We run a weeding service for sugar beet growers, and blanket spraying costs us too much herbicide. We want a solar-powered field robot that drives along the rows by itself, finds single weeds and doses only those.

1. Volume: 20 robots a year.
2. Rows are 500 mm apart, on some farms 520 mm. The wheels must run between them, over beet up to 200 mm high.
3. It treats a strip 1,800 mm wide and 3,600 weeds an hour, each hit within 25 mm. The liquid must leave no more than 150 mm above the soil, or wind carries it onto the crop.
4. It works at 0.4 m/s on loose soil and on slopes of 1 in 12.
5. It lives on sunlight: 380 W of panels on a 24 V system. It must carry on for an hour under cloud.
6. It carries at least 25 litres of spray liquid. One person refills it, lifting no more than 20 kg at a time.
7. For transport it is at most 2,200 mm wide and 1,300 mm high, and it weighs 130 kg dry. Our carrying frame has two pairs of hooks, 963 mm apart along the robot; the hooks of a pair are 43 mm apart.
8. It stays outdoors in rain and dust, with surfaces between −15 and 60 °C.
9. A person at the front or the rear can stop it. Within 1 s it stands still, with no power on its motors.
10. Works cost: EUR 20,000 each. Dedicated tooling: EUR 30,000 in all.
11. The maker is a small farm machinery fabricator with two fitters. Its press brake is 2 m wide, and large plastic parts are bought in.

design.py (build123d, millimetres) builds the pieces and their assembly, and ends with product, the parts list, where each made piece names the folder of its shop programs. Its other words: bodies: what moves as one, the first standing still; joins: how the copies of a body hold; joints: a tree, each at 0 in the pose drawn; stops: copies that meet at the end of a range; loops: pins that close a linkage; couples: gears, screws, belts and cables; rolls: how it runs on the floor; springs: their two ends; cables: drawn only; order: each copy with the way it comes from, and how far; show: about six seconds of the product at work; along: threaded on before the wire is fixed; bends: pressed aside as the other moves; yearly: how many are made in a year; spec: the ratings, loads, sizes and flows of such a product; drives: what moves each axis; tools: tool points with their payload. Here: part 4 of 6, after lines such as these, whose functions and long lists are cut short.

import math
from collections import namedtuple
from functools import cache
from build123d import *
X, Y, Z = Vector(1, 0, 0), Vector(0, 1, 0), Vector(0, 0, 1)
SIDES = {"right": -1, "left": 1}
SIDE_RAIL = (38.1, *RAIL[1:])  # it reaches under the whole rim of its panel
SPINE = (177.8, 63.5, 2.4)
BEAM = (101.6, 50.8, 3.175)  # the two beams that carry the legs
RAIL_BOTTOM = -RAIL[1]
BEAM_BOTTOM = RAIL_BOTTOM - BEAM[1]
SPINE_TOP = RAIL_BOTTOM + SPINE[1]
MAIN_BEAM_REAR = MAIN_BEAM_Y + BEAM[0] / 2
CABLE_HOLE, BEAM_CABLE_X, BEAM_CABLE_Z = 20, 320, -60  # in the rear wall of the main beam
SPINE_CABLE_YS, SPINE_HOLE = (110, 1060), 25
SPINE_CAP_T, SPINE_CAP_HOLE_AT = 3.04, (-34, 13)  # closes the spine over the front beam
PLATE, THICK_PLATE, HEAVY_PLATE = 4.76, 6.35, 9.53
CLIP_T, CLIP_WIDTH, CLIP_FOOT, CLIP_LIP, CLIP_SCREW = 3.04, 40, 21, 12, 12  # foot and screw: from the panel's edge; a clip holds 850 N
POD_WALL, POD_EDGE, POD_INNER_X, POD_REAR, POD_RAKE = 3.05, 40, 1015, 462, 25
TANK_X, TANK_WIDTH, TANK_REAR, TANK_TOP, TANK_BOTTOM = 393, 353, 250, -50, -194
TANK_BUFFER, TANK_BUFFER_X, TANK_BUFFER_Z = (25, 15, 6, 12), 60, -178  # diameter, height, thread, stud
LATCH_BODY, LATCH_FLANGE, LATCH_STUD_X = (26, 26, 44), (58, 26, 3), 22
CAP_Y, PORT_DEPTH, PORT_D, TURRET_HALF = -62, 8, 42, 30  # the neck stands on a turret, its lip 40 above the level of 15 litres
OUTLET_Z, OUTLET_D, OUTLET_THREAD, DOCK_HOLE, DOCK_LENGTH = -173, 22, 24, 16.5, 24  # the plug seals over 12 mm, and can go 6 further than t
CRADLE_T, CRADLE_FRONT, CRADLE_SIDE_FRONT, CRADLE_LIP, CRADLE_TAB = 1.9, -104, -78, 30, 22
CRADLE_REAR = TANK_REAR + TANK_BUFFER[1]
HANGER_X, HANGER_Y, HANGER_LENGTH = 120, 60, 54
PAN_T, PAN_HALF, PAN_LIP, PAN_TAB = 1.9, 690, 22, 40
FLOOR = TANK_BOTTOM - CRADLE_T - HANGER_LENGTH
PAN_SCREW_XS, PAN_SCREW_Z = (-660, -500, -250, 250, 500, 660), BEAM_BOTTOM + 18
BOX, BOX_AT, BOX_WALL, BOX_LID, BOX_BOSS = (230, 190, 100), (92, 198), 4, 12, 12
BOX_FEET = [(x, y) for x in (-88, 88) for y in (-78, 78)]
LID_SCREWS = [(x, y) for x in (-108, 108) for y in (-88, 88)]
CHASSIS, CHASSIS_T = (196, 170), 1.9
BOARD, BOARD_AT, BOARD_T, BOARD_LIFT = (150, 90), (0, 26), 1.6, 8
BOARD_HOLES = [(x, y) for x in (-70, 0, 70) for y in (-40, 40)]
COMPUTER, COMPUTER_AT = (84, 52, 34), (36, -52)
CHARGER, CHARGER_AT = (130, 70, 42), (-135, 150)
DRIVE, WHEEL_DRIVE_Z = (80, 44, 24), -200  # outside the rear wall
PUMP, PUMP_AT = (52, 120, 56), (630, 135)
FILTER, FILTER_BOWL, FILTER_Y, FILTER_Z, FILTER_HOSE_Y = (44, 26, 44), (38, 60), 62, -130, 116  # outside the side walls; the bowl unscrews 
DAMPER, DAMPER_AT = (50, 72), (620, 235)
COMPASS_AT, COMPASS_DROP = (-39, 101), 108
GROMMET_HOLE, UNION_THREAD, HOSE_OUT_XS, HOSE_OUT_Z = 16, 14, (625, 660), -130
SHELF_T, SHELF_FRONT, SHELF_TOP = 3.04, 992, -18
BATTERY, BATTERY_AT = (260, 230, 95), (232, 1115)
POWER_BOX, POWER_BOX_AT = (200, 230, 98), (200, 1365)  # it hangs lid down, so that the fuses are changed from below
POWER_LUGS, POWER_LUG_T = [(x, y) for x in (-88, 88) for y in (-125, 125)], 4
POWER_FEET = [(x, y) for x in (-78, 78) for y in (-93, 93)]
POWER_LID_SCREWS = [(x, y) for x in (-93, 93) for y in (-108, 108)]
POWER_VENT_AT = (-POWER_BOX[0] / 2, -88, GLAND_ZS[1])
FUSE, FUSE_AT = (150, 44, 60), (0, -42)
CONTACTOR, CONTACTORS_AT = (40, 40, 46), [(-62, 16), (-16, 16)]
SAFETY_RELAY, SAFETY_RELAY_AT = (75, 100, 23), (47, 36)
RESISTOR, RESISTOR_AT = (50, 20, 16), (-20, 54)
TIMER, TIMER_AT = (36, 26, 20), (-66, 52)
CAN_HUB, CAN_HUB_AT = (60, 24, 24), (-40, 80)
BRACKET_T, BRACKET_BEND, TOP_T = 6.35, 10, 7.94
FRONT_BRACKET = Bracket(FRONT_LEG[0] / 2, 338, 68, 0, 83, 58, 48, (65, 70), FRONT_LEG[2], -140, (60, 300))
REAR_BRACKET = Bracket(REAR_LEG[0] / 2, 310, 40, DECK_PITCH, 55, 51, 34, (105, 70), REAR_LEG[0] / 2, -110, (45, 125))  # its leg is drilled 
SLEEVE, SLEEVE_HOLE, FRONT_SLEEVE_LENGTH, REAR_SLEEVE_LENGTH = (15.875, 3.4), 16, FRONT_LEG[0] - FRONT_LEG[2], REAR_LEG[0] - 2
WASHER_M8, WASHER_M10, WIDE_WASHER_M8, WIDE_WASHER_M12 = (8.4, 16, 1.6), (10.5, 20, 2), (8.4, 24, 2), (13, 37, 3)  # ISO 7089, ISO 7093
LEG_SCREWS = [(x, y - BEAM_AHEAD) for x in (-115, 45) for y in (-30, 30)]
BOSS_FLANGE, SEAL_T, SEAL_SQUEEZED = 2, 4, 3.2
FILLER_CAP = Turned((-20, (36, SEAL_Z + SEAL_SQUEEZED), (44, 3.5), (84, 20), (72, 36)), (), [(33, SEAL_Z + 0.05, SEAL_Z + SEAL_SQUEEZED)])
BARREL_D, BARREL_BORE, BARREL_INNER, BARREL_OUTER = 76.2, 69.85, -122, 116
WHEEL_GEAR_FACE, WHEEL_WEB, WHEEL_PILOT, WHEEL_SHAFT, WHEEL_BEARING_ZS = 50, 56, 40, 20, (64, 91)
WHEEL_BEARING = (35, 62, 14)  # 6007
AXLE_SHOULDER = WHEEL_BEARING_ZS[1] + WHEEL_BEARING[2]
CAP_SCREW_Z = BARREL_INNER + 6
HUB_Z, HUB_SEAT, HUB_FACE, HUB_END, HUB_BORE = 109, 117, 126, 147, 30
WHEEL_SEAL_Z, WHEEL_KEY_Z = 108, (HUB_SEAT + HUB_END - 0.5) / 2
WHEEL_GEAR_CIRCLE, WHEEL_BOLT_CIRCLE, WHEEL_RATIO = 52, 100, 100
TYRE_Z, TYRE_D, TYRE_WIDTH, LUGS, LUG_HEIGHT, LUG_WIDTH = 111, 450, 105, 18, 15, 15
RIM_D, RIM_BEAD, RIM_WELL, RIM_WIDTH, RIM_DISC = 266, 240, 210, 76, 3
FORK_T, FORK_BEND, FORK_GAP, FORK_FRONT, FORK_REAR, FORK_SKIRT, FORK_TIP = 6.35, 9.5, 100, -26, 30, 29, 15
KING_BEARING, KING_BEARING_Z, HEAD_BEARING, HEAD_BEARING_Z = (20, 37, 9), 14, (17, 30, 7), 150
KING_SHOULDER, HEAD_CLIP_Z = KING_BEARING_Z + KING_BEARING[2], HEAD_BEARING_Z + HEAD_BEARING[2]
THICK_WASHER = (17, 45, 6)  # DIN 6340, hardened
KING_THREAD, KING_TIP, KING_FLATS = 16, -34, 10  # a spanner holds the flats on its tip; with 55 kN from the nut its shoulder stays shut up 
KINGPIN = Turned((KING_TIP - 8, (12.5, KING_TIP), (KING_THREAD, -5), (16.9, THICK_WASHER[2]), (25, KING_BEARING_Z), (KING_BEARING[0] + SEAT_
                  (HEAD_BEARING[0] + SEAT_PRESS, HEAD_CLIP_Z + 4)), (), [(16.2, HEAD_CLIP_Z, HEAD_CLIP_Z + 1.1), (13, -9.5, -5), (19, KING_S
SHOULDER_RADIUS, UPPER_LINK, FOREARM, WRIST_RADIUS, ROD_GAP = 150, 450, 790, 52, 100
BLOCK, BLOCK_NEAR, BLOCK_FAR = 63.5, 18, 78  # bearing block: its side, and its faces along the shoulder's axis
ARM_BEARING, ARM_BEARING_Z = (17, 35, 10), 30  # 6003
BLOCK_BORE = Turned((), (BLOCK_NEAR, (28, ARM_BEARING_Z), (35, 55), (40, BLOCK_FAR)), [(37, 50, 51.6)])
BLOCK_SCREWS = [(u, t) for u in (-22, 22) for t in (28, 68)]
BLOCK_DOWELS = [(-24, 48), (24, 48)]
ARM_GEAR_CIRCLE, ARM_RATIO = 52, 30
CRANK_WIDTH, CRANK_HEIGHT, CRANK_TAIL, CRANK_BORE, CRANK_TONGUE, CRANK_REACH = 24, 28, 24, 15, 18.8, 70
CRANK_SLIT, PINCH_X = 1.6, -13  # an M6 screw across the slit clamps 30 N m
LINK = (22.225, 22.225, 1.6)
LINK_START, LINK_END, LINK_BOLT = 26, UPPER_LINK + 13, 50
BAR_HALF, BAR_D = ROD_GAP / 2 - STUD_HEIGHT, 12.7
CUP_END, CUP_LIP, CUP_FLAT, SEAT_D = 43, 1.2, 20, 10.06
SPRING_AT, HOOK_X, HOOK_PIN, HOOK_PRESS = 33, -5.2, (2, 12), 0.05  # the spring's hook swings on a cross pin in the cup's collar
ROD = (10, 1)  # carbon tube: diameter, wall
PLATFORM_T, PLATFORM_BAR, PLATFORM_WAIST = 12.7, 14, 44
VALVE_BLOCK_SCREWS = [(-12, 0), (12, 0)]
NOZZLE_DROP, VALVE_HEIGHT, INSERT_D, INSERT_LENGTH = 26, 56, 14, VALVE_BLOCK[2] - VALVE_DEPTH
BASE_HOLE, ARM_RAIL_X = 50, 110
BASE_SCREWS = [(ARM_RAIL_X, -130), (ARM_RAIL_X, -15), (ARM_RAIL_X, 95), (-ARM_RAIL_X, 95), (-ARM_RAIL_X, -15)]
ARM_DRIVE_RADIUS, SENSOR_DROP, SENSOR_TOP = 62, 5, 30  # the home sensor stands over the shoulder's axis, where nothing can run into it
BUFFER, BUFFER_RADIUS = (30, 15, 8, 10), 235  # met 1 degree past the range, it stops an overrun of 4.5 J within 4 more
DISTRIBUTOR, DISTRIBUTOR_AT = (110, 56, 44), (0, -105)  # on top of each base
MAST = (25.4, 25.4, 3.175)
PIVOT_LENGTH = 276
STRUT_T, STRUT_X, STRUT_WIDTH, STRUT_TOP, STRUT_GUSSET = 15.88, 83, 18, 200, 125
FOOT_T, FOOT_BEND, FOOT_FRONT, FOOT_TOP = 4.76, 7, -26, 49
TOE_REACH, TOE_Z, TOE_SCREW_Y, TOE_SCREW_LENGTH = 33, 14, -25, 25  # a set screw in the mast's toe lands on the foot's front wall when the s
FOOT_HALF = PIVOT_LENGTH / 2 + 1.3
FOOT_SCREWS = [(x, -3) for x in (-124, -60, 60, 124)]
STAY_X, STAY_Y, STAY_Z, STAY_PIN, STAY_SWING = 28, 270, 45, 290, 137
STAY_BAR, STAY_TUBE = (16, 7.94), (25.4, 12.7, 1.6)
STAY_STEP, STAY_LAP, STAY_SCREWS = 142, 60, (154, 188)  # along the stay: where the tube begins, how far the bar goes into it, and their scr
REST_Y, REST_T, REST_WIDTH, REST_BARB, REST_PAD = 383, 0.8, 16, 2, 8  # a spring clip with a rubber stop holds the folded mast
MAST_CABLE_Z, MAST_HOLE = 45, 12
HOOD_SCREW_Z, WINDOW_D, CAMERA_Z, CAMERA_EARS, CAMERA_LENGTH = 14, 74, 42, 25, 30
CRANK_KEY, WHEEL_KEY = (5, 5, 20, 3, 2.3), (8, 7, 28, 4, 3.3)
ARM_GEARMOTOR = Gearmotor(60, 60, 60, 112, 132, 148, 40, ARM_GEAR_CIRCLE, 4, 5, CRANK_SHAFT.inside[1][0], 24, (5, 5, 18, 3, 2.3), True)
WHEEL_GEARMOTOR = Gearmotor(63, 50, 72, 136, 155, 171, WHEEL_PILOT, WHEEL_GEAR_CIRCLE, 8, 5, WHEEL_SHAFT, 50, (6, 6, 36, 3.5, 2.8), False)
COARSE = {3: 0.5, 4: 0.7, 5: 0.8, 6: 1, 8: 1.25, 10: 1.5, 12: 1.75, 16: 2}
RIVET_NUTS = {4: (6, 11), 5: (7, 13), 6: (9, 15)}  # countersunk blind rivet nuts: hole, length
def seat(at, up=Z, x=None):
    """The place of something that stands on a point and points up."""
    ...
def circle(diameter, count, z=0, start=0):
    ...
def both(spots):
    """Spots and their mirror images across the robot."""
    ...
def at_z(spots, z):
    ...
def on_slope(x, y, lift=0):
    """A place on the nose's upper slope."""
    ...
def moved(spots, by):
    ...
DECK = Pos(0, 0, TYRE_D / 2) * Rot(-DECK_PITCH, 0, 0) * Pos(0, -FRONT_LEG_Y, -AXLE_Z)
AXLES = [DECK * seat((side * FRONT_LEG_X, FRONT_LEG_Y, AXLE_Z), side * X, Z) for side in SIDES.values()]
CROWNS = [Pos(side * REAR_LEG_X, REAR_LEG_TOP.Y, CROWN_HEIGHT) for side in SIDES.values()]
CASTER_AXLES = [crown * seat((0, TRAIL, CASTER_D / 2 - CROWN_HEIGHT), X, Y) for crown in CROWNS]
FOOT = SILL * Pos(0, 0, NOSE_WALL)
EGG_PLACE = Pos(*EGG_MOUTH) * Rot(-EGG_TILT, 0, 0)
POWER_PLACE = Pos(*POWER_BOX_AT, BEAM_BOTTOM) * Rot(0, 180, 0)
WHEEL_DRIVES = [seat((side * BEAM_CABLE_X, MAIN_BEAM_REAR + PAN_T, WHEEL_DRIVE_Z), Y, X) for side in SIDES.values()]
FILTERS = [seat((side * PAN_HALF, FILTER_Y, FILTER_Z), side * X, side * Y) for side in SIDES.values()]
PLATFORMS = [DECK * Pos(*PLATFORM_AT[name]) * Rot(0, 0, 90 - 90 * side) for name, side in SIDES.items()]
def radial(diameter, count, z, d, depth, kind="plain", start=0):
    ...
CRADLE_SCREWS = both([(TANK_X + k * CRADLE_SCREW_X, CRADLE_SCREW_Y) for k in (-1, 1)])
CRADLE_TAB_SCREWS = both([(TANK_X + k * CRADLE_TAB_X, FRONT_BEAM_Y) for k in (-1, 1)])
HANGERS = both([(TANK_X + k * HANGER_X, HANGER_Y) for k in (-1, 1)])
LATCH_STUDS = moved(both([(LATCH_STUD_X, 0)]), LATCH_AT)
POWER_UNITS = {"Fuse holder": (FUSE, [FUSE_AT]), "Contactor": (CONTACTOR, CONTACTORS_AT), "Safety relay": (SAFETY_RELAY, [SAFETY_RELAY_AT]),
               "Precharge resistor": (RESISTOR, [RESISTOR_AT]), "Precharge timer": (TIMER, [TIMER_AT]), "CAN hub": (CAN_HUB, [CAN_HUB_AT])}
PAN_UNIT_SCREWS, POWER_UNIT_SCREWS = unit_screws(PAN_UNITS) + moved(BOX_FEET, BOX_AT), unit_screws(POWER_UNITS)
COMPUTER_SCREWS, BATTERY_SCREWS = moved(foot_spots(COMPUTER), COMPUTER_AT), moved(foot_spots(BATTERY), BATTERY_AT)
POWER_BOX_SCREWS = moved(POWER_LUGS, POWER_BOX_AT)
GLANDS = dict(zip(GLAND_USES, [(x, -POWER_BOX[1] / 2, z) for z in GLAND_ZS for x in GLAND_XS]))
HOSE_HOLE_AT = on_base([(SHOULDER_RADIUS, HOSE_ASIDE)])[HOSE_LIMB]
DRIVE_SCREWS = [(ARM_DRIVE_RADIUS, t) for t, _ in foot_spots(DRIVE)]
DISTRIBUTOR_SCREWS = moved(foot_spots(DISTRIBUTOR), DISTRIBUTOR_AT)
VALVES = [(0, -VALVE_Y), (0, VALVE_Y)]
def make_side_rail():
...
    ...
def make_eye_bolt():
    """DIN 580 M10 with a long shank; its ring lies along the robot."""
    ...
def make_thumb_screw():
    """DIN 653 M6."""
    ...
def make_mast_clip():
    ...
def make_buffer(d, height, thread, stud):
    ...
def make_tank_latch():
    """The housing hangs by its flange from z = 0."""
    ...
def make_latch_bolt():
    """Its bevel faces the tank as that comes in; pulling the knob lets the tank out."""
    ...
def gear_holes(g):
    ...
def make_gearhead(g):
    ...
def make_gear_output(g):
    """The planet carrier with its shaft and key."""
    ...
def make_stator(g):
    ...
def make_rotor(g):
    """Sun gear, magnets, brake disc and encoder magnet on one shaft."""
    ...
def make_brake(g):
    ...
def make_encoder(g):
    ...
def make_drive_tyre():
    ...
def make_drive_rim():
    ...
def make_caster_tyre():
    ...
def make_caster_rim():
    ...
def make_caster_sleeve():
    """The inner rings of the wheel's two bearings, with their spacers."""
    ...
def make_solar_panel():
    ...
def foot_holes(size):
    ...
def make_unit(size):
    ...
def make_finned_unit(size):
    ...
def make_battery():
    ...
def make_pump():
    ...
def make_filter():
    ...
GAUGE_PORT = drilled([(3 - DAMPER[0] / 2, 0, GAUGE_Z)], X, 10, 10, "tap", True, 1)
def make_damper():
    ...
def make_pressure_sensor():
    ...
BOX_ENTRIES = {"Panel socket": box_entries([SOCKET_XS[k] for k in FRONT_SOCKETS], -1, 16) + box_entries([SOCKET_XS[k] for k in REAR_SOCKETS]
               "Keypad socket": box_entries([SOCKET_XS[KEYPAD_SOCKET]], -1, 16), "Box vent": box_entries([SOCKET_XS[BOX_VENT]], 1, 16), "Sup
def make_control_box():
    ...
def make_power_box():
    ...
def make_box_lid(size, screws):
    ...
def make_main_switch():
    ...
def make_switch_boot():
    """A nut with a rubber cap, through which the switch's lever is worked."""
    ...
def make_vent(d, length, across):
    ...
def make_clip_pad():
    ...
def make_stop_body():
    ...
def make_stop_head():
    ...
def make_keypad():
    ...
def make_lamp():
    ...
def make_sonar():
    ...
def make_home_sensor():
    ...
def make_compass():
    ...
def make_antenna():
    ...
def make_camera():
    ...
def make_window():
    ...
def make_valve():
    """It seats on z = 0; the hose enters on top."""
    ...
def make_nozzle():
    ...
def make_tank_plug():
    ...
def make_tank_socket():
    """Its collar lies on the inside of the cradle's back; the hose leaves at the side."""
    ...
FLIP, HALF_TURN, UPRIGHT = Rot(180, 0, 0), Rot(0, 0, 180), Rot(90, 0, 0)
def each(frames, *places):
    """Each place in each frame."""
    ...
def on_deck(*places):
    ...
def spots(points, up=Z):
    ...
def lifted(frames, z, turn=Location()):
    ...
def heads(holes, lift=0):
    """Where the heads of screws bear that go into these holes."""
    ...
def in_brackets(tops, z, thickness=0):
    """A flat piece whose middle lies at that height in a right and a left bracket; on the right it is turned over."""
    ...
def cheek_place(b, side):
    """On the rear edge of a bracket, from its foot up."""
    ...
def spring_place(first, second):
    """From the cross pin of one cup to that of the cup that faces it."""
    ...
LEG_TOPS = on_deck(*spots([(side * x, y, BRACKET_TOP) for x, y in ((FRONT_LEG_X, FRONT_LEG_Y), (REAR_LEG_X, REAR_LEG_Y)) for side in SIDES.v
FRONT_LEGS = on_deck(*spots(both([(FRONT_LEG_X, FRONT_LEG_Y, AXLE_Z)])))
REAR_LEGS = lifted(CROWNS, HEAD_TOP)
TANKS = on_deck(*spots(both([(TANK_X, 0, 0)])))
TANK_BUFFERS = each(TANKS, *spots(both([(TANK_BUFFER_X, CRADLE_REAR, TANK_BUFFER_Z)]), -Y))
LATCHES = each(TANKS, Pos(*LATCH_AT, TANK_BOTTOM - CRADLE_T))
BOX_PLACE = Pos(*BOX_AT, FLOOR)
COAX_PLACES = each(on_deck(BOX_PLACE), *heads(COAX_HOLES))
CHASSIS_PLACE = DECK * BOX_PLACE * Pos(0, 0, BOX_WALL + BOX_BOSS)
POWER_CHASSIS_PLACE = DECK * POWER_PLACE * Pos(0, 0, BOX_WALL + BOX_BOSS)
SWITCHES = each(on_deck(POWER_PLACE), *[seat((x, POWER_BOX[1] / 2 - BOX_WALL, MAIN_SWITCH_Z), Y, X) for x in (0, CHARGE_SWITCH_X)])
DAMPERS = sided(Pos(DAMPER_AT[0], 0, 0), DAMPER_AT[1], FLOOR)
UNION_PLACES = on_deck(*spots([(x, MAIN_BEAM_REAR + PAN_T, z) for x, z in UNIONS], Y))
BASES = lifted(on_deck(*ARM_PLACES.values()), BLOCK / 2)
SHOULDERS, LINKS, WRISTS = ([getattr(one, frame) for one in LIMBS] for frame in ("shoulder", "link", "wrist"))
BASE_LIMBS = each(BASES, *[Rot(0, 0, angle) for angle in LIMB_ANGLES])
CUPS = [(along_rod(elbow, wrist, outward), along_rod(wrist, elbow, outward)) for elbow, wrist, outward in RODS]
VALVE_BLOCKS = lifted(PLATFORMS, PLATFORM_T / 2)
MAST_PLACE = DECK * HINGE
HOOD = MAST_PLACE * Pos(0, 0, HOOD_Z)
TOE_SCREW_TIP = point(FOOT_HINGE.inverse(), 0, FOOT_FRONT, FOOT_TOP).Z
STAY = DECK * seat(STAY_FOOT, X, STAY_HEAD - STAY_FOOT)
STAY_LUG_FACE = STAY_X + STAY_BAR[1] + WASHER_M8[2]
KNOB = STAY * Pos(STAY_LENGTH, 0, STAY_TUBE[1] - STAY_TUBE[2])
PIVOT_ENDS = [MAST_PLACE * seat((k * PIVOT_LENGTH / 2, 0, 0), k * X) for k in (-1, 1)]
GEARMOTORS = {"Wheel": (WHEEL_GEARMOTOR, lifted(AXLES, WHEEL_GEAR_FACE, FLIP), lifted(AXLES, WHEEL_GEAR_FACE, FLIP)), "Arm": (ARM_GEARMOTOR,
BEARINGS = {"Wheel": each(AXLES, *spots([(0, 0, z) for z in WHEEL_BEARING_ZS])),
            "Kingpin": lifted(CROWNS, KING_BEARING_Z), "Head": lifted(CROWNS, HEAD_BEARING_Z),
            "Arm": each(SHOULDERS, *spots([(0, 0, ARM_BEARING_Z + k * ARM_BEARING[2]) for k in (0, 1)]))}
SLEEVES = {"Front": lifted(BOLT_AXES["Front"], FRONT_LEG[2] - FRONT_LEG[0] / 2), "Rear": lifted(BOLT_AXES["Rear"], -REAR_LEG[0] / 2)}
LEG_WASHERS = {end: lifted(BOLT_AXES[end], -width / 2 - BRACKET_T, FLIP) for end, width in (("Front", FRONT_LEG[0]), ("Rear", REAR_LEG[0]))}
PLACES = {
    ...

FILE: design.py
    "Filler cap": each(TANKS, on_slope(0, CAP_Y)),
    "Cap vent": each(TANKS, on_slope(0, CAP_Y, FILLER_CAP.outside[0]) * FLIP),
    "Outlet boss": each(TANKS, seat((0, TANK_REAR, OUTLET_Z), Y, -Z)),
    "Tank plug": each(TANKS, seat((0, TANK_REAR + BOSS_FLANGE, OUTLET_Z), Y)),
    "Tank socket": each(TANKS, seat((0, CRADLE_REAR, OUTLET_Z), Y)),
    "Socket nut": each(TANKS, seat((0, CRADLE_REAR + CRADLE_T, OUTLET_Z), Y)),
    "Cradle": TANKS,
    "Tank buffer": TANK_BUFFERS,
    "Buffer nut": lifted(TANK_BUFFERS, -CRADLE_T, FLIP),
    "Tank latch": LATCHES,
    "Latch bolt": LATCHES,
    "Latch stud": each(TANKS, *spots(at_z(LATCH_STUDS, TANK_BOTTOM), -Z)),
    "Latch nut": each(TANKS, *spots(at_z(LATCH_STUDS, TANK_BOTTOM - CRADLE_T - LATCH_FLANGE[2]), -Z)),
    "Cradle screw": on_deck(*spots(at_z(CRADLE_SCREWS, BEAM_BOTTOM - CRADLE_T) + at_z(CRADLE_TAB_SCREWS, RAIL_BOTTOM - CRADLE_T), -Z)),
    "Hanger stud": on_deck(*spots(at_z(HANGERS, TANK_BOTTOM), -Z)),
    "Hanger": on_deck(*spots(at_z(HANGERS, FLOOR))),
    # Belly
    "Belly pan": [DECK],
    "Pan screw": on_deck(*spots([(x, MAIN_BEAM_REAR + PAN_T, PAN_SCREW_Z) for x in PAN_SCREW_XS], Y)),
    "Hanger screw": on_deck(*spots(at_z(HANGERS, FLOOR - PAN_T), -Z)),
    "Charger": on_deck(Pos(*CHARGER_AT, FLOOR)),
    "Pump": on_deck(*spots(at_z(both([PUMP_AT]), FLOOR))),
    "Damper": DAMPERS,
    "Pressure sensor": each(DAMPERS, *heads(GAUGE_PORT)),
    "Wheel drive": on_deck(*WHEEL_DRIVES),
    "Filter": on_deck(*FILTERS),
    "Wall screw": [place for units, size in ((WHEEL_DRIVES, DRIVE), (FILTERS, FILTER)) for place in each(on_deck(*units), *heads(foot_holes(size), PAN_T))],
    "Unit screw": on_deck(*spots(at_z(PAN_UNIT_SCREWS, FLOOR - PAN_T), -Z)),
    "Grommet": on_deck(*[seat((side * PAN_HALF, FILTER_HOSE_Y, FILTER_Z), side * X) for side in SIDES.values()]),
    "Hose union": UNION_PLACES,
    "Union nut": lifted(UNION_PLACES, -PAN_T, FLIP),
    "Compass": on_deck(seat((*COMPASS_AT, FLOOR - PAN_T), -Z)),
    "Compass nut": on_deck(Pos(*COMPASS_AT, FLOOR)),
    "Control box": on_deck(BOX_PLACE),
    "Box lid": on_deck(BOX_PLACE * Pos(0, 0, BOX[2])),
    "Lid screw": each(on_deck(BOX_PLACE), *spots(at_z(LID_SCREWS, BOX[2] + BOX_LID))),
    **{name: each(on_deck(BOX_PLACE), *heads(holes)) for name, holes in BOX_ENTRIES.items()},
    "Coax socket": lifted(COAX_PLACES, -BOX_WALL),
    "Coax nut": COAX_PLACES,
    "Chassis": [CHASSIS_PLACE],
    "Chassis screw": each([CHASSIS_PLACE], *spots(at_z(BOX_FEET, CHASSIS_T))),
    "Standoff": each([CHASSIS_PLACE], *spots(at_z(moved(BOARD_HOLES, BOARD_AT), 0))),
    "Controller board": [CHASSIS_PLACE * Pos(*BOARD_AT, BOARD_LIFT)],
    "Board screw": each([CHASSIS_PLACE], *spots(at_z(moved(BOARD_HOLES, BOARD_AT), BOARD_LIFT + BOARD_T))),
    "Vision computer": [CHASSIS_PLACE * Pos(*COMPUTER_AT, CHASSIS_T)],
    "Module screw": each([CHASSIS_PLACE], *spots(at_z(COMPUTER_SCREWS, 0), -Z)),
    # Battery and power box
    "Battery shelf": [DECK],
    "Battery": on_deck(Pos(*BATTERY_AT, BEAM_BOTTOM + SHELF_T)),
    "Battery screw": on_deck(*spots(at_z(BATTERY_SCREWS, BEAM_BOTTOM), -Z)),
    "Power box": on_deck(POWER_PLACE),
    "Power box screw": on_deck(*spots(at_z(POWER_BOX_SCREWS, BEAM_BOTTOM - POWER_LUG_T), -Z)),
    "Power lid": lifted(on_deck(POWER_PLACE), POWER_BOX[2]),
    "Power lid screw": each(on_deck(POWER_PLACE), *spots(at_z(POWER_LID_SCREWS, POWER_BOX[2] + BOX_LID))),
    "Gland": each(on_deck(POWER_PLACE), *spots(GLANDS.values(), -Y)),
    "Power vent": on_deck(POWER_PLACE * seat(POWER_VENT_AT, -X)),
    "Main switch": SWITCHES[:1],
    "Switch boot": lifted(SWITCHES[:1], BOX_WALL),
    "Charge switch": SWITCHES[1:],
    "Charge switch boot": lifted(SWITCHES[1:], BOX_WALL),
    "Power chassis": [POWER_CHASSIS_PLACE],
    "Power chassis screw": each([POWER_CHASSIS_PLACE], *spots(at_z(POWER_FEET, CHASSIS_T))),
    **{name: each([POWER_CHASSIS_PLACE], *spots(at_z(at, CHASSIS_T))) for name, (_, at) in POWER_UNITS.items()},
    "Power module screw": each([POWER_CHASSIS_PLACE], *spots(at_z(POWER_UNIT_SCREWS, 0), -Z)),
    # Legs: right front, left front, right rear, left rear
    **{name: [top] for name, top in zip(("Right front bracket", "Left front bracket", "Right rear bracket", "Left rear bracket"), LEG_TOPS)},
    "Front cheek": [top * cheek_place(FRONT_BRACKET, side) for top, side in zip(LEG_TOPS[:2], SIDES.values())],
    "Rear cheek": [top * cheek_place(REAR_BRACKET, side) for top, side in zip(LEG_TOPS[2:], SIDES.values())],
    "Front brace": in_brackets(LEG_TOPS[:2], -THICK_PLATE / 2 - FRONT_BRACKET.height),
    "Rear brace": in_brackets(LEG_TOPS[2:], -THICK_PLATE / 2 - REAR_BRACKET.height),
    "Front top plate": in_brackets(LEG_TOPS[:2], TOP_T / 2),
    "Rear top plate": in_brackets(LEG_TOPS[2:], TOP_T / 2),
    "Nut plate": in_brackets(LEG_TOPS, TOP_T + BEAM[2] + HEAVY_PLATE / 2, HEAVY_PLATE),
    "Leg screw": [top * seat((side * x, y, 0), -Z) for top, side in zip(LEG_TOPS, 2 * [*SIDES.values()]) for x, y in LEG_SCREWS],
    "Front leg": FRONT_LEGS,
    "Rear leg": REAR_LEGS,
    **{f"{end} sleeve": places for end, places in SLEEVES.items()},
    "Leg washer": LEG_WASHERS["Front"] + LEG_WASHERS["Rear"],
    **{f"{end} leg bolt": lifted(places, WASHER_M8[2]) for end, places in LEG_WASHERS.items()},
    "Sleeve washer": lifted(SLEEVES["Front"], FRONT_SLEEVE_LENGTH),
    "Leg nut": lifted(SLEEVES["Front"], FRONT_SLEEVE_LENGTH + WIDE_WASHER_M8[2]) + lifted(SLEEVES["Rear"], REAR_SLEEVE_LENGTH),
    # Wheel drives
    "Barrel": AXLES,
    "Barrel cap": AXLES,
    "Barrel screw": each(AXLES, *heads(radial(BARREL_D, 3, CAP_SCREW_Z, 4, 0, start=60))),
    "Wheel gearhead screw": each(AXLES, *spots(circle(WHEEL_GEAR_CIRCLE, WHEEL_GEARMOTOR.screws, WHEEL_WEB))),
    "Wheel axle": AXLES,
    "Barrel spacer": lifted(AXLES, WHEEL_BEARING_ZS[0] + WHEEL_BEARING[2]),
    "Axle circlip": lifted(AXLES, WHEEL_BEARING_ZS[0] - 1.5),
    "Barrel circlip": each(AXLES, Pos(0, 0, WHEEL_BEARING_ZS[0] - 2), Pos(0, 0, AXLE_SHOULDER)),
    "Wheel seal": lifted(AXLES, WHEEL_SEAL_Z + 7, FLIP),
    "Wheel key": each(AXLES, seat((HUB_BORE / 2 - WHEEL_KEY[3], 0, WHEEL_KEY_Z), X, Z)),
    "Wheel hub": AXLES,
    "Hub washer": lifted(AXLES, HUB_END),
    "Hub bolt": lifted(AXLES, HUB_END + WIDE_WASHER_M12[2]),
    "Drive rim": lifted(AXLES, TYRE_Z),
    "Drive tyre": [axle * Pos(0, 0, TYRE_Z) * turn for axle, turn in zip(AXLES, (FLIP, Location()))],
    "Wheel bolt": each(AXLES, *spots(circle(WHEEL_BOLT_CIRCLE, 4, HUB_FACE + RIM_DISC, 45))),
    **{f"{use} {part}": turning if part == "gear output" else fixed for use, (_, fixed, turning) in GEARMOTORS.items() for part in ("gearhead", "gear output", "stator", "rotor", "brake", "encoder")},
    **{f"{use} {ring} ring": places for use, places in BEARINGS.items() for ring in ("inner", "outer")},
    # Casters
    "Head tube": CROWNS,
    "Kingpin": CROWNS,
    "Kingpin circlip": lifted(CROWNS, KINGPIN.grooves[0][1]),
    "Lower kingpin circlip": lifted(CROWNS, KING_SHOULDER),  # the caster hangs on it when the robot is lifted
    "Head circlip": lifted(CROWNS, KING_BEARING_Z - 1.5),
    "Crown washer": CROWNS,
    "Caster fork": CROWNS,
    "Kingpin washer": lifted(CROWNS, -FORK_T, FLIP),
    "Kingpin nut": lifted(CROWNS, -FORK_T - THICK_WASHER[2], FLIP),
    **{f"Caster {part}": CASTER_AXLES for part in ("tyre", "rim", "sleeve")},
    "Caster bolt": [axle * seat((0, 0, side * (FORK_GAP / 2 + FORK_T)), side * Z) for axle, side in zip(CASTER_AXLES, SIDES.values())],
    "Caster nut": [axle * seat((0, 0, -side * (FORK_GAP / 2 + FORK_T)), -side * Z) for axle, side in zip(CASTER_AXLES, SIDES.values())],
    # Arms
    "Arm base": BASES,
    "Base grommet": each(BASES, Pos(*HOSE_HOLE_AT, THICK_PLATE)),
    "Supply grommet": lifted(BASES, THICK_PLATE),
    "Base screw": each(BASES, *spots(at_z(BASE_SCREWS, 0), -Z)),
    "Bearing block": SHOULDERS,
    "Block screw": each(SHOULDERS, *spots([(u, -BLOCK / 2 - THICK_PLATE, t) for u, t in BLOCK_SCREWS], -Y)),
    "Block dowel": each(SHOULDERS, *spots([(u, 6 - BLOCK / 2, t) for u, t in BLOCK_DOWELS], -Y)),
    "Arm gearhead screw": each(SHOULDERS, *spots(circle(ARM_GEAR_CIRCLE, 4, BLOCK_NEAR), -Z)),
    "Arm seal": lifted(SHOULDERS, BLOCK_NEAR),
    "Block circlip": lifted(SHOULDERS, BLOCK_BORE.grooves[0][1]),
    "Crank shaft": LINKS,
    "Crank circlip": lifted(LINKS, ARM_BEARING_Z - 1),
    "Crank key": each(LINKS, seat((CRANK_BORE / 2 - CRANK_KEY[3], 0, 0), X, Z)),
    "Crank": LINKS,
    "Crank screw": each(LINKS, seat((PINCH_X, CRANK_HEIGHT / 2, 0), Y)),
    "Upper link": LINKS,
    "Link screw": each(LINKS, seat((LINK_BOLT, 0, -LINK[0] / 2), -Z)),
    "Link nut": each(LINKS, Pos(LINK_BOLT, 0, LINK[0] / 2)),
    "Elbow bar": each(LINKS, Pos(UPPER_LINK, 0, 0)),
    "Elbow stud": each(LINKS, *[seat((UPPER_LINK, 0, k * BAR_HALF), k * Z) for k in (-1, 1)]),
    "Wrist stud": each(WRISTS, *[seat((0, 0, k * BAR_HALF), k * Z) for k in (-1, 1)]),
    "Ball cup": [cup for pair in CUPS for cup in pair],
    "Rod": [pair[0] * Pos(0, 0, CUP_END) for pair in CUPS],
    "Hook pin": each([cup for pair in CUPS for cup in pair], seat((HOOK_X, -HOOK_PIN[1] / 2, SPRING_AT), Y)),

    "Rod spring": [spring_place(first, second) for a, b in zip(CUPS[::2], CUPS[1::2]) for first, second in zip(a, b)],
    "Home sensor": each(BASE_LIMBS, Pos(SHOULDER_RADIUS, 0, 0)),
    "Sensor nut": each(BASE_LIMBS, Pos(SHOULDER_RADIUS, 0, 0) * FLIP),
    "Buffer": each(BASE_LIMBS, Pos(BUFFER_RADIUS, 0, 0) * FLIP),
    "Arm drive": each(BASE_LIMBS, seat((ARM_DRIVE_RADIUS, 0, 0), -Z, Y)),
    "Arm drive screw": each(BASE_LIMBS, *spots(at_z(DRIVE_SCREWS, THICK_PLATE))),
    "Arm distributor": each(BASES, Pos(*DISTRIBUTOR_AT, THICK_PLATE)),
    "Distributor screw": each(BASES, *spots(at_z(DISTRIBUTOR_SCREWS, 0), -Z)),
    "Platform": PLATFORMS,
    "Valve block": VALVE_BLOCKS,
    "Valve block screw": each(PLATFORMS, *spots(at_z(VALVE_BLOCK_SCREWS, -PLATFORM_T / 2), -Z)),
    "Valve insert": each(VALVE_BLOCKS, *spots(at_z(VALVES, 0))),
    "Valve": each(VALVE_BLOCKS, *spots(at_z(VALVES, INSERT_LENGTH))),
    "Nozzle": each(VALVE_BLOCKS, *spots(at_z(VALVES, 0), -Z)),
    # Mast
    "Mast foot": on_deck(FOOT),
    "Foot screw": each(on_deck(FOOT), *spots(at_z(FOOT_SCREWS, FOOT_T))),
    "Mast bush": lifted(PIVOT_ENDS, FOOT_HALF - PIVOT_LENGTH / 2, FLIP),
    "Mast pivot screw": PIVOT_ENDS,
    "Mast": [MAST_PLACE],
    "Mast pivot": [MAST_PLACE],
    "Mast strut": each([MAST_PLACE], HALF_TURN * UPRIGHT, UPRIGHT),
    "Mast toe": [MAST_PLACE * Pos(0, 0, TOE_Z)],
    "Toe screw": [MAST_PLACE * Pos(0, TOE_SCREW_Y, TOE_SCREW_TIP + TOE_SCREW_LENGTH)],
    "Toe nut": [MAST_PLACE * Pos(0, TOE_SCREW_Y, TOE_Z + STRUT_T)],
    "Mast rivet nut": [HOOD * seat((0, MAST[0] / 2, HOOD_SCREW_Z), Y)],
    "Mast grommet": [MAST_PLACE * seat((-MAST[0] / 2, 0, MAST_CABLE_Z), -X)],
    "Camera hood": [HOOD],
    "Hood screw": [HOOD * seat((0, MAST[0] / 2 + 11, HOOD_SCREW_Z), Y)],
    "Camera": [HOOD * EGG_PLACE * Pos(0, 0, CAMERA_Z)],
    "Camera screw": each([HOOD * EGG_PLACE], *spots(both([(CAMERA_EARS, 0, CAMERA_Z - 2)]), -Z)),
    "Window": [HOOD * EGG_PLACE * Pos(0, 0, 1)],
    "Stay": [STAY],
    "Stay tube": [STAY * Pos(0, 0, STAY_TUBE[1] / 2 - STAY_TUBE[2])],
    "Stay tube screw": each([STAY], *spots([(x, 0, -STAY_TUBE[2]) for x in STAY_SCREWS], -Z)),
    "Stay washer": [STAY * Pos(0, 0, STAY_BAR[1]), STAY * FLIP],
    "Stay screw": [STAY * Pos(0, 0, STAY_LUG_FACE - STAY_X) * FLIP],
    "Stay knob": [KNOB],
    "Mast boss": [MAST_PLACE * seat((MAST[0] / 2, 0, STAY_PIN), X)],
    "Mast clip": on_deck(Pos(0, REST_Y, SPINE_TOP)),
    "Mast buffer": on_deck(Pos(0, REST_Y, SPINE_TOP + REST_T)),
}

# Screws go into the frame's thin tubes through rivet nuts. By thread: the screws, what they hold, and the tube behind each
NUT_USES = {4: [("Antenna screw", 3, ["Spine-1"] * 2), ("Mast buffer", REST_T, ["Spine-1"])],
            5: [("Clip screw", CLIP_T, ["Side rail-1", "Side rail-2"] * 2 + ["Spine-1"] * 4), ("Cradle screw", CRADLE_T, ["Main beam-1"] * 4 + ["Front beam-1"] * 4), ("Pod screw", POD_WALL, ["Main beam-1"] * 4),
                ("Power box screw", POWER_LUG_T, ["Battery shelf-1", "Rear beam-1"] * 2)],
            6: [("Pan screw", PAN_T, ["Main beam-1"] * 6), ("Base screw", THICK_PLATE, [f"Arm rail-{2 * k + 1 + (side * x > 0)}" for k, side in enumerate(SIDES.values()) for x, _ in BASE_SCREWS])]}
PLACES |= {f"Rivet nut M{d}": [place for screw, grip, tubes in uses for place in lifted(PLACES[screw][:len(tubes)], -grip)] for d, uses in NUT_USES.items()}


def copies(name, piece):
    return [place * piece for place in PLACES[name]]


if __name__ == "__main__":
    assembly = Compound(children=[
        *copies("Side rail", make_side_rail()),  # Side rail
        *copies("Front beam", make_front_beam()),  # Front beam
        *copies("Rear rail", make_rear_rail()),  # Rear rail
        *copies("Spine", make_spine()),  # Spine
        *copies("Main beam", make_main_beam()),  # Main beam
        *copies("Rear beam", make_rear_beam()),  # Rear beam
        *copies("Arm rail", make_arm_rail()),  # Arm rail
        *copies("Nose ledge", make_nose_ledge()),  # Nose ledge
        *copies("Front bearer", make_front_bearer()),  # Front bearer
        *copies("Rear bearer", make_rear_bearer()),  # Rear bearer
        *copies("Spine cap", make_spine_cap()),  # Spine cap
        *copies("Cap grommet", make_grommet(MAST_HOLE, 5.2, SPINE_CAP_T)),  # Cap grommet
        *copies("Eye bar", make_eye_bar()),  # Eye bar
        *copies("Eye bolt", make_eye_bolt()),  # Eye bolt
        *copies("Eye sleeve", make_eye_sleeve()),  # Eye sleeve
        *copies("Eye washer", make_ring(*WASHER_M10)),  # Eye washer
        *copies("Eye nut", make_lock_nut(10)),  # Eye nut
        *copies("Stay lug", make_stay_lug()),  # Stay lug
        *copies("Rail plug", make_tube_plug(SIDE_RAIL)),  # Rail plug
        *copies("Spine plug", make_tube_plug(SPINE)),  # Spine plug
        *copies("Beam plug", make_tube_plug(BEAM)),  # Beam plug
        *copies("Beam grommet", make_grommet(CABLE_HOLE, 16, BEAM[2])),  # Beam grommet
        *copies("Spine grommet", make_grommet(SPINE_HOLE, 19, SPINE[2])),  # Spine grommet
        *copies("Solar panel", make_solar_panel()),  # Solar panel
        *copies("Panel clip", make_panel_clip()),  # Panel clip
        *copies("Clip pad", make_clip_pad()),  # Clip pad
        *copies("Clip screw", make_button_screw(5, 16)),  # Clip screw
        *copies("Antenna", make_antenna()),  # Antenna
        *copies("Antenna screw", make_button_screw(4, 16)),  # Antenna screw
        *copies("Nose", make_nose()),  # Nose
        *copies("Nose bush", make_nose_bush()),  # Nose bush
        *copies("Nose screw", make_button_screw(5, 12)),  # Nose screw
        *copies("Chin screw", make_tapping_screw(4.2, 13)),  # Chin screw
        *copies("Keypad", make_keypad()),  # Keypad
        *copies("Stop button", make_stop_body()),  # Stop button
        *copies("Stop button head", make_stop_head()),  # Stop button head
        *copies("Stop button nut", make_ring(22, 29, 6)),  # Stop button nut
        *copies("Lamp", make_lamp()),  # Lamp
        *copies("Sonar", make_sonar()),  # Sonar
        *copies("Sonar nut", make_nut(18, 24, 4)),  # Sonar nut
        *copies("Right pod", make_right_pod()),  # Right pod
        *copies("Left pod", make_left_pod()),  # Left pod
        *copies("Pod screw", make_button_screw(5, 16)),  # Pod screw
        *copies("Tank", make_tank()),  # Tank
        *copies("Filler neck", make_filler_neck()),  # Filler neck
        *copies("Filler seal", make_ring(36, 44, SEAL_T)),  # Filler seal
        *copies("Filler cap", make_filler_cap()),  # Filler cap
        *copies("Cap vent", make_vent(8, 16, 12)),  # Cap vent
        *copies("Outlet boss", make_outlet_boss()),  # Outlet boss
        *copies("Tank plug", make_tank_plug()),  # Tank plug
        *copies("Tank socket", make_tank_socket()),  # Tank socket
        *copies("Socket nut", make_nut(16, 19, 2.8)),  # Socket nut
        *copies("Cradle", make_cradle()),  # Cradle
        *copies("Tank buffer", make_buffer(*TANK_BUFFER)),  # Tank buffer
        *copies("Buffer nut", make_lock_nut(6)),  # Buffer nut
        *copies("Tank latch", make_tank_latch()),  # Tank latch
        *copies("Latch bolt", make_latch_bolt()),  # Latch bolt
        *copies("Latch stud", make_clinch_stud(12)),  # Latch stud
        *copies("Latch nut", make_lock_nut(5)),  # Latch nut
        *copies("Cradle screw", make_button_screw(5, 16)),  # Cradle screw
        *copies("Hanger stud", make_clinch_stud(10)),  # Hanger stud
        *copies("Hanger", make_nut(5, 8, HANGER_LENGTH)),  # Hanger
        *copies("Belly pan", make_belly_pan()),  # Belly pan
        *copies("Pan screw", make_button_screw(6, 20)),  # Pan screw
        *copies("Hanger screw", make_button_screw(5, 8)),  # Hanger screw
        *copies("Charger", make_finned_unit(CHARGER)),  # Charger
        *copies("Wheel drive", make_finned_unit(DRIVE)),  # Wheel drive
        *copies("Pump", make_pump()),  # Pump
        *copies("Filter", make_filter()),  # Filter
        *copies("Damper", make_damper()),  # Damper
        *copies("Pressure sensor", make_pressure_sensor()),  # Pressure sensor
        *copies("Wall screw", make_button_screw(5, 8)),  # Wall screw
        *copies("Unit screw", make_button_screw(5, 8)),  # Unit screw
        *copies("Grommet", make_grommet(GROMMET_HOLE, 12, PAN_T)),  # Grommet
        *copies("Hose union", make_hose_union()),  # Hose union
        *copies("Union nut", make_nut(UNION_THREAD, 17, 4)),  # Union nut
        *copies("Compass", make_compass()),  # Compass
        *copies("Compass nut", make_thin_nut(12)),  # Compass nut
        *copies("Control box", make_control_box()),  # Control box
        *copies("Box lid", make_box_lid(BOX, LID_SCREWS)),  # Box lid
        *copies("Lid screw", make_cap_screw(4, 20)),  # Lid screw
        *copies("Panel socket", make_panel_socket()),  # Panel socket
        *copies("Keypad socket", make_panel_socket()),  # Keypad socket
        *copies("Supply socket", make_supply_socket()),  # Supply socket
        *copies("Coax socket", make_coax_socket()),  # Coax socket
        *copies("Coax nut", make_nut(6.35, 8, 2)),  # Coax nut
        *copies("Box vent", make_vent(16, 8, 19)),  # Box vent
        *copies("Chassis", make_chassis()),  # Chassis
        *copies("Chassis screw", make_button_screw(4, 8)),  # Chassis screw
        *copies("Standoff", make_ring(3, 4.2, BOARD_LIFT)),  # Standoff
        *copies("Controller board", make_controller_board()),  # Controller board
        *copies("Board screw", make_cap_screw(3, 6)),  # Board screw
        *copies("Vision computer", make_finned_unit(COMPUTER)),  # Vision computer
        *copies("Module screw", make_button_screw(5, 8)),  # Module screw
        *copies("Battery shelf", make_battery_shelf()),  # Battery shelf
        *copies("Battery", make_battery()),  # Battery
        *copies("Battery screw", make_button_screw(5, 10)),  # Battery screw
        *copies("Power box", make_power_box()),  # Power box
        *copies("Power box screw", make_button_screw(5, 16)),  # Power box screw
        *copies("Power lid", make_box_lid(POWER_BOX, POWER_LID_SCREWS)),  # Power lid
        *copies("Power lid screw", make_cap_screw(4, 20)),  # Power lid screw
        *copies("Gland", make_gland()),  # Gland
        *copies("Power vent", make_vent(20, 8, 24)),  # Power vent
        *copies("Main switch", make_main_switch()),  # Main switch
        *copies("Switch boot", make_switch_boot()),  # Switch boot
        *copies("Charge switch", make_main_switch()),  # Charge switch
        *copies("Charge switch boot", make_switch_boot()),  # Charge switch boot
        *copies("Power chassis", make_power_chassis()),  # Power chassis
        *copies("Power chassis screw", make_button_screw(4, 8)),  # Power chassis screw
        *copies("Fuse holder", make_unit(FUSE)),  # Fuse holder
        *copies("Contactor", make_unit(CONTACTOR)),  # Contactor
        *copies("Safety relay", make_unit(SAFETY_RELAY)),  # Safety relay
        *copies("Precharge resistor", make_unit(RESISTOR)),  # Precharge resistor
        *copies("Precharge timer", make_unit(TIMER)),  # Precharge timer
        *copies("CAN hub", make_unit(CAN_HUB)),  # CAN hub
        *copies("Power module screw", make_button_screw(5, 8)),  # Power module screw
        *copies("Right front bracket", make_right_front_bracket()),  # Right front bracket
        *copies("Left front bracket", make_left_front_bracket()),  # Left front bracket
        *copies("Right rear bracket", make_right_rear_bracket()),  # Right rear bracket
        *copies("Left rear bracket", make_left_rear_bracket()),  # Left rear bracket
        *copies("Front cheek", make_front_cheek()),  # Front cheek
        *copies("Rear cheek", make_rear_cheek()),  # Rear cheek
        *copies("Front brace", make_front_brace()),  # Front brace
        *copies("Rear brace", make_rear_brace()),  # Rear brace
        *copies("Front top plate", make_front_top_plate()),  # Front top plate
        *copies("Rear top plate", make_rear_top_plate()),  # Rear top plate
        *copies("Nut plate", make_nut_plate()),  # Nut plate
        *copies("Leg screw", make_cap_screw(8, 20)),  # Leg screw
        *copies("Front leg", make_front_leg()),  # Front leg
        *copies("Rear leg", make_rear_leg()),  # Rear leg
        *copies("Front sleeve", make_front_sleeve()),  # Front sleeve
        *copies("Rear sleeve", make_rear_sleeve()),  # Rear sleeve
        *copies("Leg washer", make_ring(*WASHER_M8)),  # Leg washer
        *copies("Sleeve washer", make_ring(*WIDE_WASHER_M8)),  # Sleeve washer
        *copies("Front leg bolt", make_hex_bolt(8, 75)),  # Front leg bolt
        *copies("Rear leg bolt", make_hex_bolt(8, 65)),  # Rear leg bolt
        *copies("Leg nut", make_lock_nut(8)),  # Leg nut
        *copies("Barrel", make_barrel()),  # Barrel
        *copies("Barrel cap", make_barrel_cap()),  # Barrel cap
        *copies("Barrel screw", make_button_screw(4, 10)),  # Barrel screw
        *copies("Wheel gearhead screw", make_cap_screw(5, 16)),  # Wheel gearhead screw
        *copies("Wheel axle", make_wheel_axle()),  # Wheel axle
        *copies("Barrel spacer", make_barrel_spacer()),  # Barrel spacer
        *copies("Axle circlip", make_shaft_circlip(35)),  # Axle circlip
        *copies("Barrel circlip", make_bore_circlip(62)),  # Barrel circlip
        *copies("Wheel seal", make_shaft_seal(42, 62, 7)),  # Wheel seal
        *copies("Wheel key", make_key(WHEEL_KEY)),  # Wheel key
        *copies("Wheel hub", make_wheel_hub()),  # Wheel hub
        *copies("Hub washer", make_ring(*WIDE_WASHER_M12)),  # Hub washer
        *copies("Hub bolt", make_hex_bolt(12, 20)),  # Hub bolt
        *copies("Drive rim", make_drive_rim()),  # Drive rim
        *copies("Drive tyre", make_drive_tyre()),  # Drive tyre
        *copies("Wheel bolt", make_hex_bolt(10, 20)),  # Wheel bolt
        *copies("Wheel gearhead", make_gearhead(WHEEL_GEARMOTOR)),  # Wheel gearhead
        *copies("Wheel gear output", make_gear_output(WHEEL_GEARMOTOR)),  # Wheel gear output
        *copies("Wheel stator", make_stator(WHEEL_GEARMOTOR)),  # Wheel stator
        *copies("Wheel rotor", make_rotor(WHEEL_GEARMOTOR)),  # Wheel rotor
        *copies("Wheel brake", make_brake(WHEEL_GEARMOTOR)),  # Wheel brake
        *copies("Wheel encoder", make_encoder(WHEEL_GEARMOTOR)),  # Wheel encoder
        *copies("Arm gearhead", make_gearhead(ARM_GEARMOTOR)),  # Arm gearhead
        *copies("Arm gear output", make_gear_output(ARM_GEARMOTOR)),  # Arm gear output
        *copies("Arm stator", make_stator(ARM_GEARMOTOR)),  # Arm stator
        *copies("Arm rotor", make_rotor(ARM_GEARMOTOR)),  # Arm rotor
        *copies("Arm brake", make_brake(ARM_GEARMOTOR)),  # Arm brake
        *copies("Arm encoder", make_encoder(ARM_GEARMOTOR)),  # Arm encoder
        *copies("Wheel inner ring", make_inner_ring(*WHEEL_BEARING)),  # Wheel inner ring
        *copies("Wheel outer ring", make_outer_ring(*WHEEL_BEARING)),  # Wheel outer ring
        *copies("Kingpin inner ring", make_inner_ring(*KING_BEARING)),  # Kingpin inner ring
        *copies("Kingpin outer ring", make_outer_ring(*KING_BEARING)),  # Kingpin outer ring
        *copies("Head inner ring", make_inner_ring(*HEAD_BEARING)),  # Head inner ring
        *copies("Head outer ring", make_outer_ring(*HEAD_BEARING)),  # Head outer ring
        *copies("Arm inner ring", make_inner_ring(*ARM_BEARING)),  # Arm inner ring
        *copies("Arm outer ring", make_outer_ring(*ARM_BEARING)),  # Arm outer ring
        *copies("Head tube", make_head_tube()),  # Head tube
        *copies("Kingpin", make_kingpin()),  # Kingpin
        *copies("Kingpin circlip", make_shaft_circlip(17)),  # Kingpin circlip
        *copies("Lower kingpin circlip", make_shaft_circlip(20)),  # Lower kingpin circlip
        *copies("Head circlip", make_bore_circlip(37)),  # Head circlip
        *copies("Crown washer", make_ring(*THICK_WASHER)),  # Crown washer
        *copies("Caster fork", make_caster_fork()),  # Caster fork
        *copies("Kingpin washer", make_ring(*THICK_WASHER)),  # Kingpin washer
        *copies("Kingpin nut", make_lock_nut(KING_THREAD)),  # Kingpin nut
        *copies("Caster tyre", make_caster_tyre()),  # Caster tyre
        *copies("Caster rim", make_caster_rim()),  # Caster rim
        *copies("Caster sleeve", make_caster_sleeve()),  # Caster sleeve
        *copies("Caster bolt", make_hex_bolt(12, 130)),  # Caster bolt
        *copies("Caster nut", make_lock_nut(12)),  # Caster nut
        *copies("Arm base", make_arm_base()),  # Arm base
        *copies("Base grommet", make_grommet(SPINE_HOLE, 19, THICK_PLATE)),  # Base grommet
        *copies("Supply grommet", make_grommet(BASE_HOLE, 44, THICK_PLATE)),  # Supply grommet
        *copies("Base screw", make_cap_screw(6, 25)),  # Base screw
        *copies("Bearing block", make_bearing_block()),  # Bearing block
        *copies("Block screw", make_sunk_screw(6, 16)),  # Block screw
        *copies("Block dowel", make_pin(5, 12)),  # Block dowel
        *copies("Arm gearhead screw", make_cap_screw(5, 70)),  # Arm gearhead screw
        *copies("Arm seal", make_shaft_seal(17, 28, 7)),  # Arm seal
        *copies("Block circlip", make_bore_circlip(35)),  # Block circlip
        *copies("Crank shaft", make_crank_shaft()),  # Crank shaft
        *copies("Crank circlip", make_shaft_circlip(17)),  # Crank circlip
        *copies("Crank key", make_key(CRANK_KEY)),  # Crank key
        *copies("Crank", make_crank()),  # Crank
        *copies("Crank screw", make_cap_screw(6, 25)),  # Crank screw
        *copies("Upper link", make_upper_link()),  # Upper link
        *copies("Link screw", make_cap_screw(4, 30)),  # Link screw
        *copies("Link nut", make_lock_nut(4)),  # Link nut
        *copies("Elbow bar", make_elbow_bar()),  # Elbow bar
        *copies("Elbow stud", make_ball_stud()),  # Elbow stud
        *copies("Wrist stud", make_ball_stud()),  # Wrist stud
        *copies("Ball cup", make_ball_cup()),  # Ball cup
        *copies("Hook pin", make_pin(*HOOK_PIN)),  # Hook pin
        *copies("Rod", make_ring(ROD[0] - 2 * ROD[1], ROD[0], FOREARM - 2 * CUP_END)),  # Rod
        *copies("Rod spring", make_rod_spring()),  # Rod spring
        *copies("Home sensor", make_home_sensor()),  # Home sensor
        *copies("Sensor nut", make_thin_nut(8)),  # Sensor nut
        *copies("Buffer", make_buffer(*BUFFER)),  # Buffer
        *copies("Arm drive", make_finned_unit(DRIVE)),  # Arm drive
        *copies("Arm drive screw", make_button_screw(5, 12)),  # Arm drive screw
        *copies("Arm distributor", make_unit(DISTRIBUTOR)),  # Arm distributor
        *copies("Distributor screw", make_button_screw(5, 12)),  # Distributor screw
        *copies("Platform", make_platform()),  # Platform
        *copies("Valve block", make_valve_block()),  # Valve block
        *copies("Valve block screw", make_cap_screw(4, 25)),  # Valve block screw
        *copies("Valve insert", make_ring(10, INSERT_D, INSERT_LENGTH)),  # Valve insert
        *copies("Valve", make_valve()),  # Valve
        *copies("Nozzle", make_nozzle()),  # Nozzle
        *copies("Mast foot", make_mast_foot()),  # Mast foot
        *copies("Foot screw", make_button_screw(6, 16)),  # Foot screw
        *copies("Mast bush", make_flanged_bush()),  # Mast bush
        *copies("Mast pivot screw", make_shoulder_screw()),  # Mast pivot screw
        *copies("Mast", make_mast()),  # Mast
        *copies("Mast pivot", make_mast_pivot()),  # Mast pivot
        *copies("Mast strut", make_mast_strut()),  # Mast strut
        *copies("Mast toe", make_mast_toe()),  # Mast toe
        *copies("Toe screw", make_set_screw(8, TOE_SCREW_LENGTH)),  # Toe screw
        *copies("Toe nut", make_thin_nut(8)),  # Toe nut
        *copies("Mast rivet nut", make_rivet_nut(5)),  # Mast rivet nut
        *copies("Mast grommet", make_grommet(MAST_HOLE, 8, MAST[2])),  # Mast grommet
        *copies("Camera hood", make_camera_hood()),  # Camera hood
        *copies("Hood screw", make_button_screw(5, 25)),  # Hood screw
        *copies("Camera", make_camera()),  # Camera
        *copies("Camera screw", make_tapping_screw(2.9, 9.5)),  # Camera screw
        *copies("Window", make_window()),  # Window
        *copies("Stay", make_stay()),  # Stay
        *copies("Stay tube", make_stay_tube()),  # Stay tube
        *copies("Stay tube screw", make_button_screw(4, 8)),  # Stay tube screw
        *copies("Stay washer", make_ring(*WASHER_M8)),  # Stay washer
        *copies("Stay screw", make_shoulder_screw(12)),  # Stay screw
        *copies("Stay knob", make_thumb_screw()),  # Stay knob
        *copies("Mast boss", make_mast_boss()),  # Mast boss
        *copies("Mast clip", make_mast_clip()),  # Mast clip
        *copies("Mast buffer", make_buffer(15, REST_PAD, 4, 10)),  # Mast buffer
        *copies("Rivet nut M4", make_rivet_nut(4)),  # Rivet nut M4
        *copies("Rivet nut M5", make_rivet_nut(5)),  # Rivet nut M5
        *copies("Rivet nut M6", make_rivet_nut(6)),  # Rivet nut M6
    ])


# The product
ALU, ALU_TUBE, ALU_SHEET, STEEL, STAINLESS = "aluminium 6061-T6", "aluminium 6063-T6", "aluminium 5052-H32", "structural steel S355", "stainless steel 304"
BLACK, GREEN, BODY, BRIGHT, ZINC = "#15171c paint", "#3cf01e paint", "#262c42 plastic", "aluminium", "zinc steel"
MADE = [  # material, finish, pieces
    (ALU_TUBE, BLACK, ["Side rail", "Front beam", "Rear rail", "Spine", "Main beam", "Rear beam", "Arm rail", "Front leg", "Mast"]),
    (ALU, BLACK, ["Nose ledge", "Front bearer", "Rear bearer", "Rear leg", "Stay lug", "Barrel", "Barrel cap", "Head tube", "Mast pivot", "Mast strut", "Mast toe", "Mast boss", "Arm base", "Bearing block"]),
    (ALU_SHEET, BLACK, ["Cradle", "Belly pan", "Spine cap", "Battery shelf"]),
    (ALU_SHEET, GREEN, ["Right front bracket", "Left front bracket", "Right rear bracket", "Left rear bracket", "Front cheek", "Rear cheek"]),
    (ALU, GREEN, ["Front brace", "Rear brace", "Front top plate", "Rear top plate"]),
    (ALU, "black anodised aluminium", ["Nose bush"]),
    (ALU_SHEET, BRIGHT, ["Chassis", "Power chassis"]),
    (ALU_TUBE, BRIGHT, ["Upper link", "Eye sleeve", "Barrel spacer", "Stay tube"]),
    (ALU, BRIGHT, ["Crank", "Elbow bar", "Platform", "Stay", "Wheel hub"]),
    (STEEL, ZINC, ["Nut plate", "Eye bar"]),
    (STEEL, BLACK, ["Caster fork", "Mast foot"]),
    ("alloy steel 42CrMo4", ZINC, ["Wheel axle", "Kingpin", "Crank shaft"]),
    (STAINLESS, "stainless steel", ["Panel clip", "Rod spring", "Front sleeve", "Rear sleeve"]),
    ("ASA", BODY, ["Nose", "Right pod", "Left pod"]),
    ("HDPE", "#232838 plastic", ["Tank", "Filler neck", "Outlet boss"]),
    ("acetal (POM)", "black plastic", ["Filler cap", "Valve block"]),
    ("PA6", "black plastic", ["Ball cup"]),
    ("resin", "#7dfa28 paint", ["Camera hood"]),
    ("FR4", "green", ["Controller board"]),
]
STANDARD = {  # screws without a lock nut go in with thread locker
    "ISO7380 M4x16": ["Antenna screw"], "ISO7380 M4x8": ["Chassis screw", "Power chassis screw", "Stay tube screw"], "ISO7380 M4x10": ["Barrel screw"],
    "ISO7380 M5x8": ["Unit screw", "Wall screw", "Module screw", "Power module screw", "Hanger screw"], "ISO7380 M5x10": ["Battery screw"],
    "ISO7380 M5x12": ["Nose screw", "Arm drive screw", "Distributor screw"], "ISO7380 M5x25": ["Hood screw"], "ISO7380 M5x16": ["Clip screw", "Cradle screw", "Pod screw", "Power box screw"], "ISO7380 M6x20": ["Pan screw"], "ISO7380 M6x16": ["Foot screw"],
    "ISO4762 M3x6": ["Board screw"], "ISO4762 M4x20": ["Lid screw", "Power lid screw"], "ISO4762 M5x16": ["Wheel gearhead screw"], "ISO4762 M4x25": ["Valve block screw"], "ISO4762 M4x30": ["Link screw"], "ISO4762 M5x70": ["Arm gearhead screw"],
    "ISO4762 M6x25": ["Base screw", "Crank screw"], "ISO4762 M8x20": ["Leg screw"], "ISO10642 M6x16": ["Block screw"], "ISO2338 5x12": ["Block dowel"], "ISO2338 2x12": ["Hook pin"],
    "ISO4017 M8x75": ["Front leg bolt"], "ISO4017 M8x65": ["Rear leg bolt"], "ISO4017 M10x20": ["Wheel bolt"], "ISO4017 M12x20": ["Hub bolt"], "ISO4017 M12x130": ["Caster bolt"],
    "ISO10511 M4": ["Link nut"], "ISO7040 M5": ["Latch nut"], "ISO7040 M6": ["Buffer nut"], "ISO7040 M8": ["Leg nut"], "ISO7040 M10": ["Eye nut"], "ISO7040 M12": ["Caster nut"],
    "ISO7040 M16": ["Kingpin nut"], "ISO7089 M10": ["Eye washer"], "ISO4035 M12": ["Compass nut"],
    "ISO7089 M8": ["Stay washer", "Leg washer"], "ISO4026 M8x25": ["Toe screw"], "ISO4035 M8": ["Toe nut"], "ISO4035 M8x1": ["Sensor nut"], "TAPPING 4.2x13": ["Chin screw"], "TAPPING 2.9x9.5": ["Camera screw"],
    "STUD M5x10": ["Hanger stud"], "STUD M5x12": ["Latch stud"], "STANDOFF M3x8": ["Standoff"],
    "BEARING 6003": ["Arm inner ring", "Arm outer ring"],
}


def xyz(vector):
    return [round(value, 4) for value in Vector(vector)]


def male(d, pitch, z0, z1):
    return [{"male": True, "d": d, "pitch": pitch, "from": [0, 0, z0], "to": [0, 0, z1]}]


def female(d, pitch, z0, z1):
    return [{**male(d, pitch, z0, z1)[0], "male": False}]


def tapped(holes):
    return [{"male": False, "d": hole.d, "pitch": hole.pitch, "from": xyz(hole.at), "to": xyz(hole.at + hole.along * hole.depth)} for hole in holes]


def bought(name, material, finish, grams, threads=None, **more):
    return {"bought": name, "material": material, "finish": finish, "grams": grams, **({"threads": threads} if threads else {}), **more}


def gearmotor(use, name, grams):
    parts = {"gearhead": "blackened steel", "gear output": "steel", "stator": "black paint", "rotor": "steel", "brake": "blackened steel", "encoder": "black plastic"}
    return {f"{use} {part}": bought(name, "steel", finish, mass, part == "gearhead" and tapped(gear_holes(GEARMOTORS[use][0]))) for (part, finish), mass in zip(parts.items(), grams)}


def circlip(name, grams):
    return bought(name, "spring steel", "blackened spring steel", grams)


def grommet(hole, bore, panel, grams):
    return bought(f"rubber grommet for a {hole} mm hole, {hole} x {bore}, {panel} mm panel", "rubber", "black rubber", grams, flexible=True)


def bump_stop(d, height, thread, stud, grams):
    return bought(f"rubber bump stop {d} x {height}, M{thread} stud, 55 Shore A", "rubber", "black rubber", grams, male(thread, COARSE[thread], 0, -stud))


def bearing(use, number, size, grams):
    name = f"deep groove ball bearing {number}-2RS, {size[0]} x {size[1]} x {size[2]}"
    return {f"{use} {ring} ring": bought(name, "bearing steel 100Cr6", "steel", mass) for ring, mass in zip(("inner", "outer"), grams)}


def rivet_nut(d):
    length = RIVET_NUTS[d][1]
    return bought(f"blind rivet nut M{d}, countersunk head, sheet 1.5-4, steel", ZINC, ZINC, d - 3, female(d, COARSE[d], -length / 2, -length))


def unit(name, finish, grams, size):
    return bought(name, "aluminium", finish, grams, tapped(foot_holes(size)))


STOP_BUTTON = "emergency stop switch M22, 40 mm head, twist release, 2 NC, sealed round contact block, IP67"
DRIVE_WHEEL, CASTER_WHEEL = "pneumatic wheel 450 x 105, traction tread, steel rim, 4 x M10 on 100", "pneumatic wheel 340 x 84, grey, spoked rim with two sealed ball bearings, 12 mm axle"
BREAKER = "main switch 24 V with 80 A circuit breaker, M12 bushing and sealing boot, IP65"
CHARGE_BREAKER = "isolating switch 24 V with 20 A circuit breaker, M12 bushing and sealing boot, IP65"
COAX_SOCKET = "SMA bulkhead jack 50 ohm, 1/4-36, with O-ring, nut and coaxial lead, IP67"
LATCH = "spring latch with a chamfered 20 x 20 bolt, 15 mm stroke, 10 N, flange and pull knob"

ENCLOSURE = "die-cast aluminium enclosure 230 x 190 x 112 with lid and gasket, IP65, 10 entries M16, one M20 and three of 6.5 mm"
POWER_ENCLOSURE = "polycarbonate enclosure 200 x 230 x 110 with flanges, brass inserts, lid and gasket, IP66, 11 entries M20"
SERVO_DRIVE = "servo drive 24 V 10 A, 20 A peak, CAN, safe torque off, brake output, keyed sockets, IP65"
BOUGHT = {
    "Solar panel": bought("solar panel 190 W 36 V, framed, 1452 x 992 x 25, with junction box", "glass-free laminate in an aluminium frame", "#1c1f30 plastic", 8000),
    "Battery": bought("lithium iron phosphate battery 24 V 30 Ah, 90 A, 150 A for 10 s, with protection board, thermistor, and charge counter on CAN", "abs", "grey plastic", 7500, tapped(foot_holes(BATTERY))),
    "Charger": unit("solar charger with power tracking, 75 V in, 24 V 15 A out with 20 A fuse, reports its power on CAN, IP65", "blue paint", 500, CHARGER),
    "Wheel drive": unit(SERVO_DRIVE, BRIGHT, 140, DRIVE),
    "Arm drive": unit(SERVO_DRIVE, BRIGHT, 140, DRIVE),
    "Arm distributor": unit("distribution box 24 V, 40 A in, three keyed outlets with 15 A self-resetting breakers, passes CAN and safe torque off, IP65", "black plastic", 220, DISTRIBUTOR),
    "Pump": unit("diaphragm pump 24 V 20 W, 1 l/min, with pressure switch at 3 bar, FKM seals", "black plastic", 450, PUMP),
    "Filter": bought("line filter 100 mesh with screw-off bowl, 6 mm push-in ports", "pp", "white plastic", 60, tapped(foot_holes(FILTER))),
    "Damper": bought("pulsation damper 6 bar with two 6 mm push-in outlets", "pp", "black plastic", 110, tapped(foot_holes(DAMPER) + GAUGE_PORT)),
    "Pressure sensor": bought("pressure transmitter 0 to 6 bar, 5 V, M10 x 1, FKM seal, IP67", "stainless steel", "stainless steel", 35, male(10, 1, 0, -8)),
    "Hose union": bought("push-in bulkhead union for 6 mm hose, M14 x 1, FKM seals", "pp", "white plastic", 6, male(UNION_THREAD, 1, 0, -18)),
    "Union nut": bought("panel nut M14 x 1", "pp", "white plastic", 1, female(UNION_THREAD, 1, 0, 4)),
    "Vision computer": unit("vision computer 24 V 15 W with RTK receiver, WiFi and mobile data, each on a 50 ohm SMA port", "black paint", 260, COMPUTER),
    "Contactor": unit("DC contactor 120 A with mirror contact, 24 V coil 3 W", "grey plastic", 190, CONTACTOR),
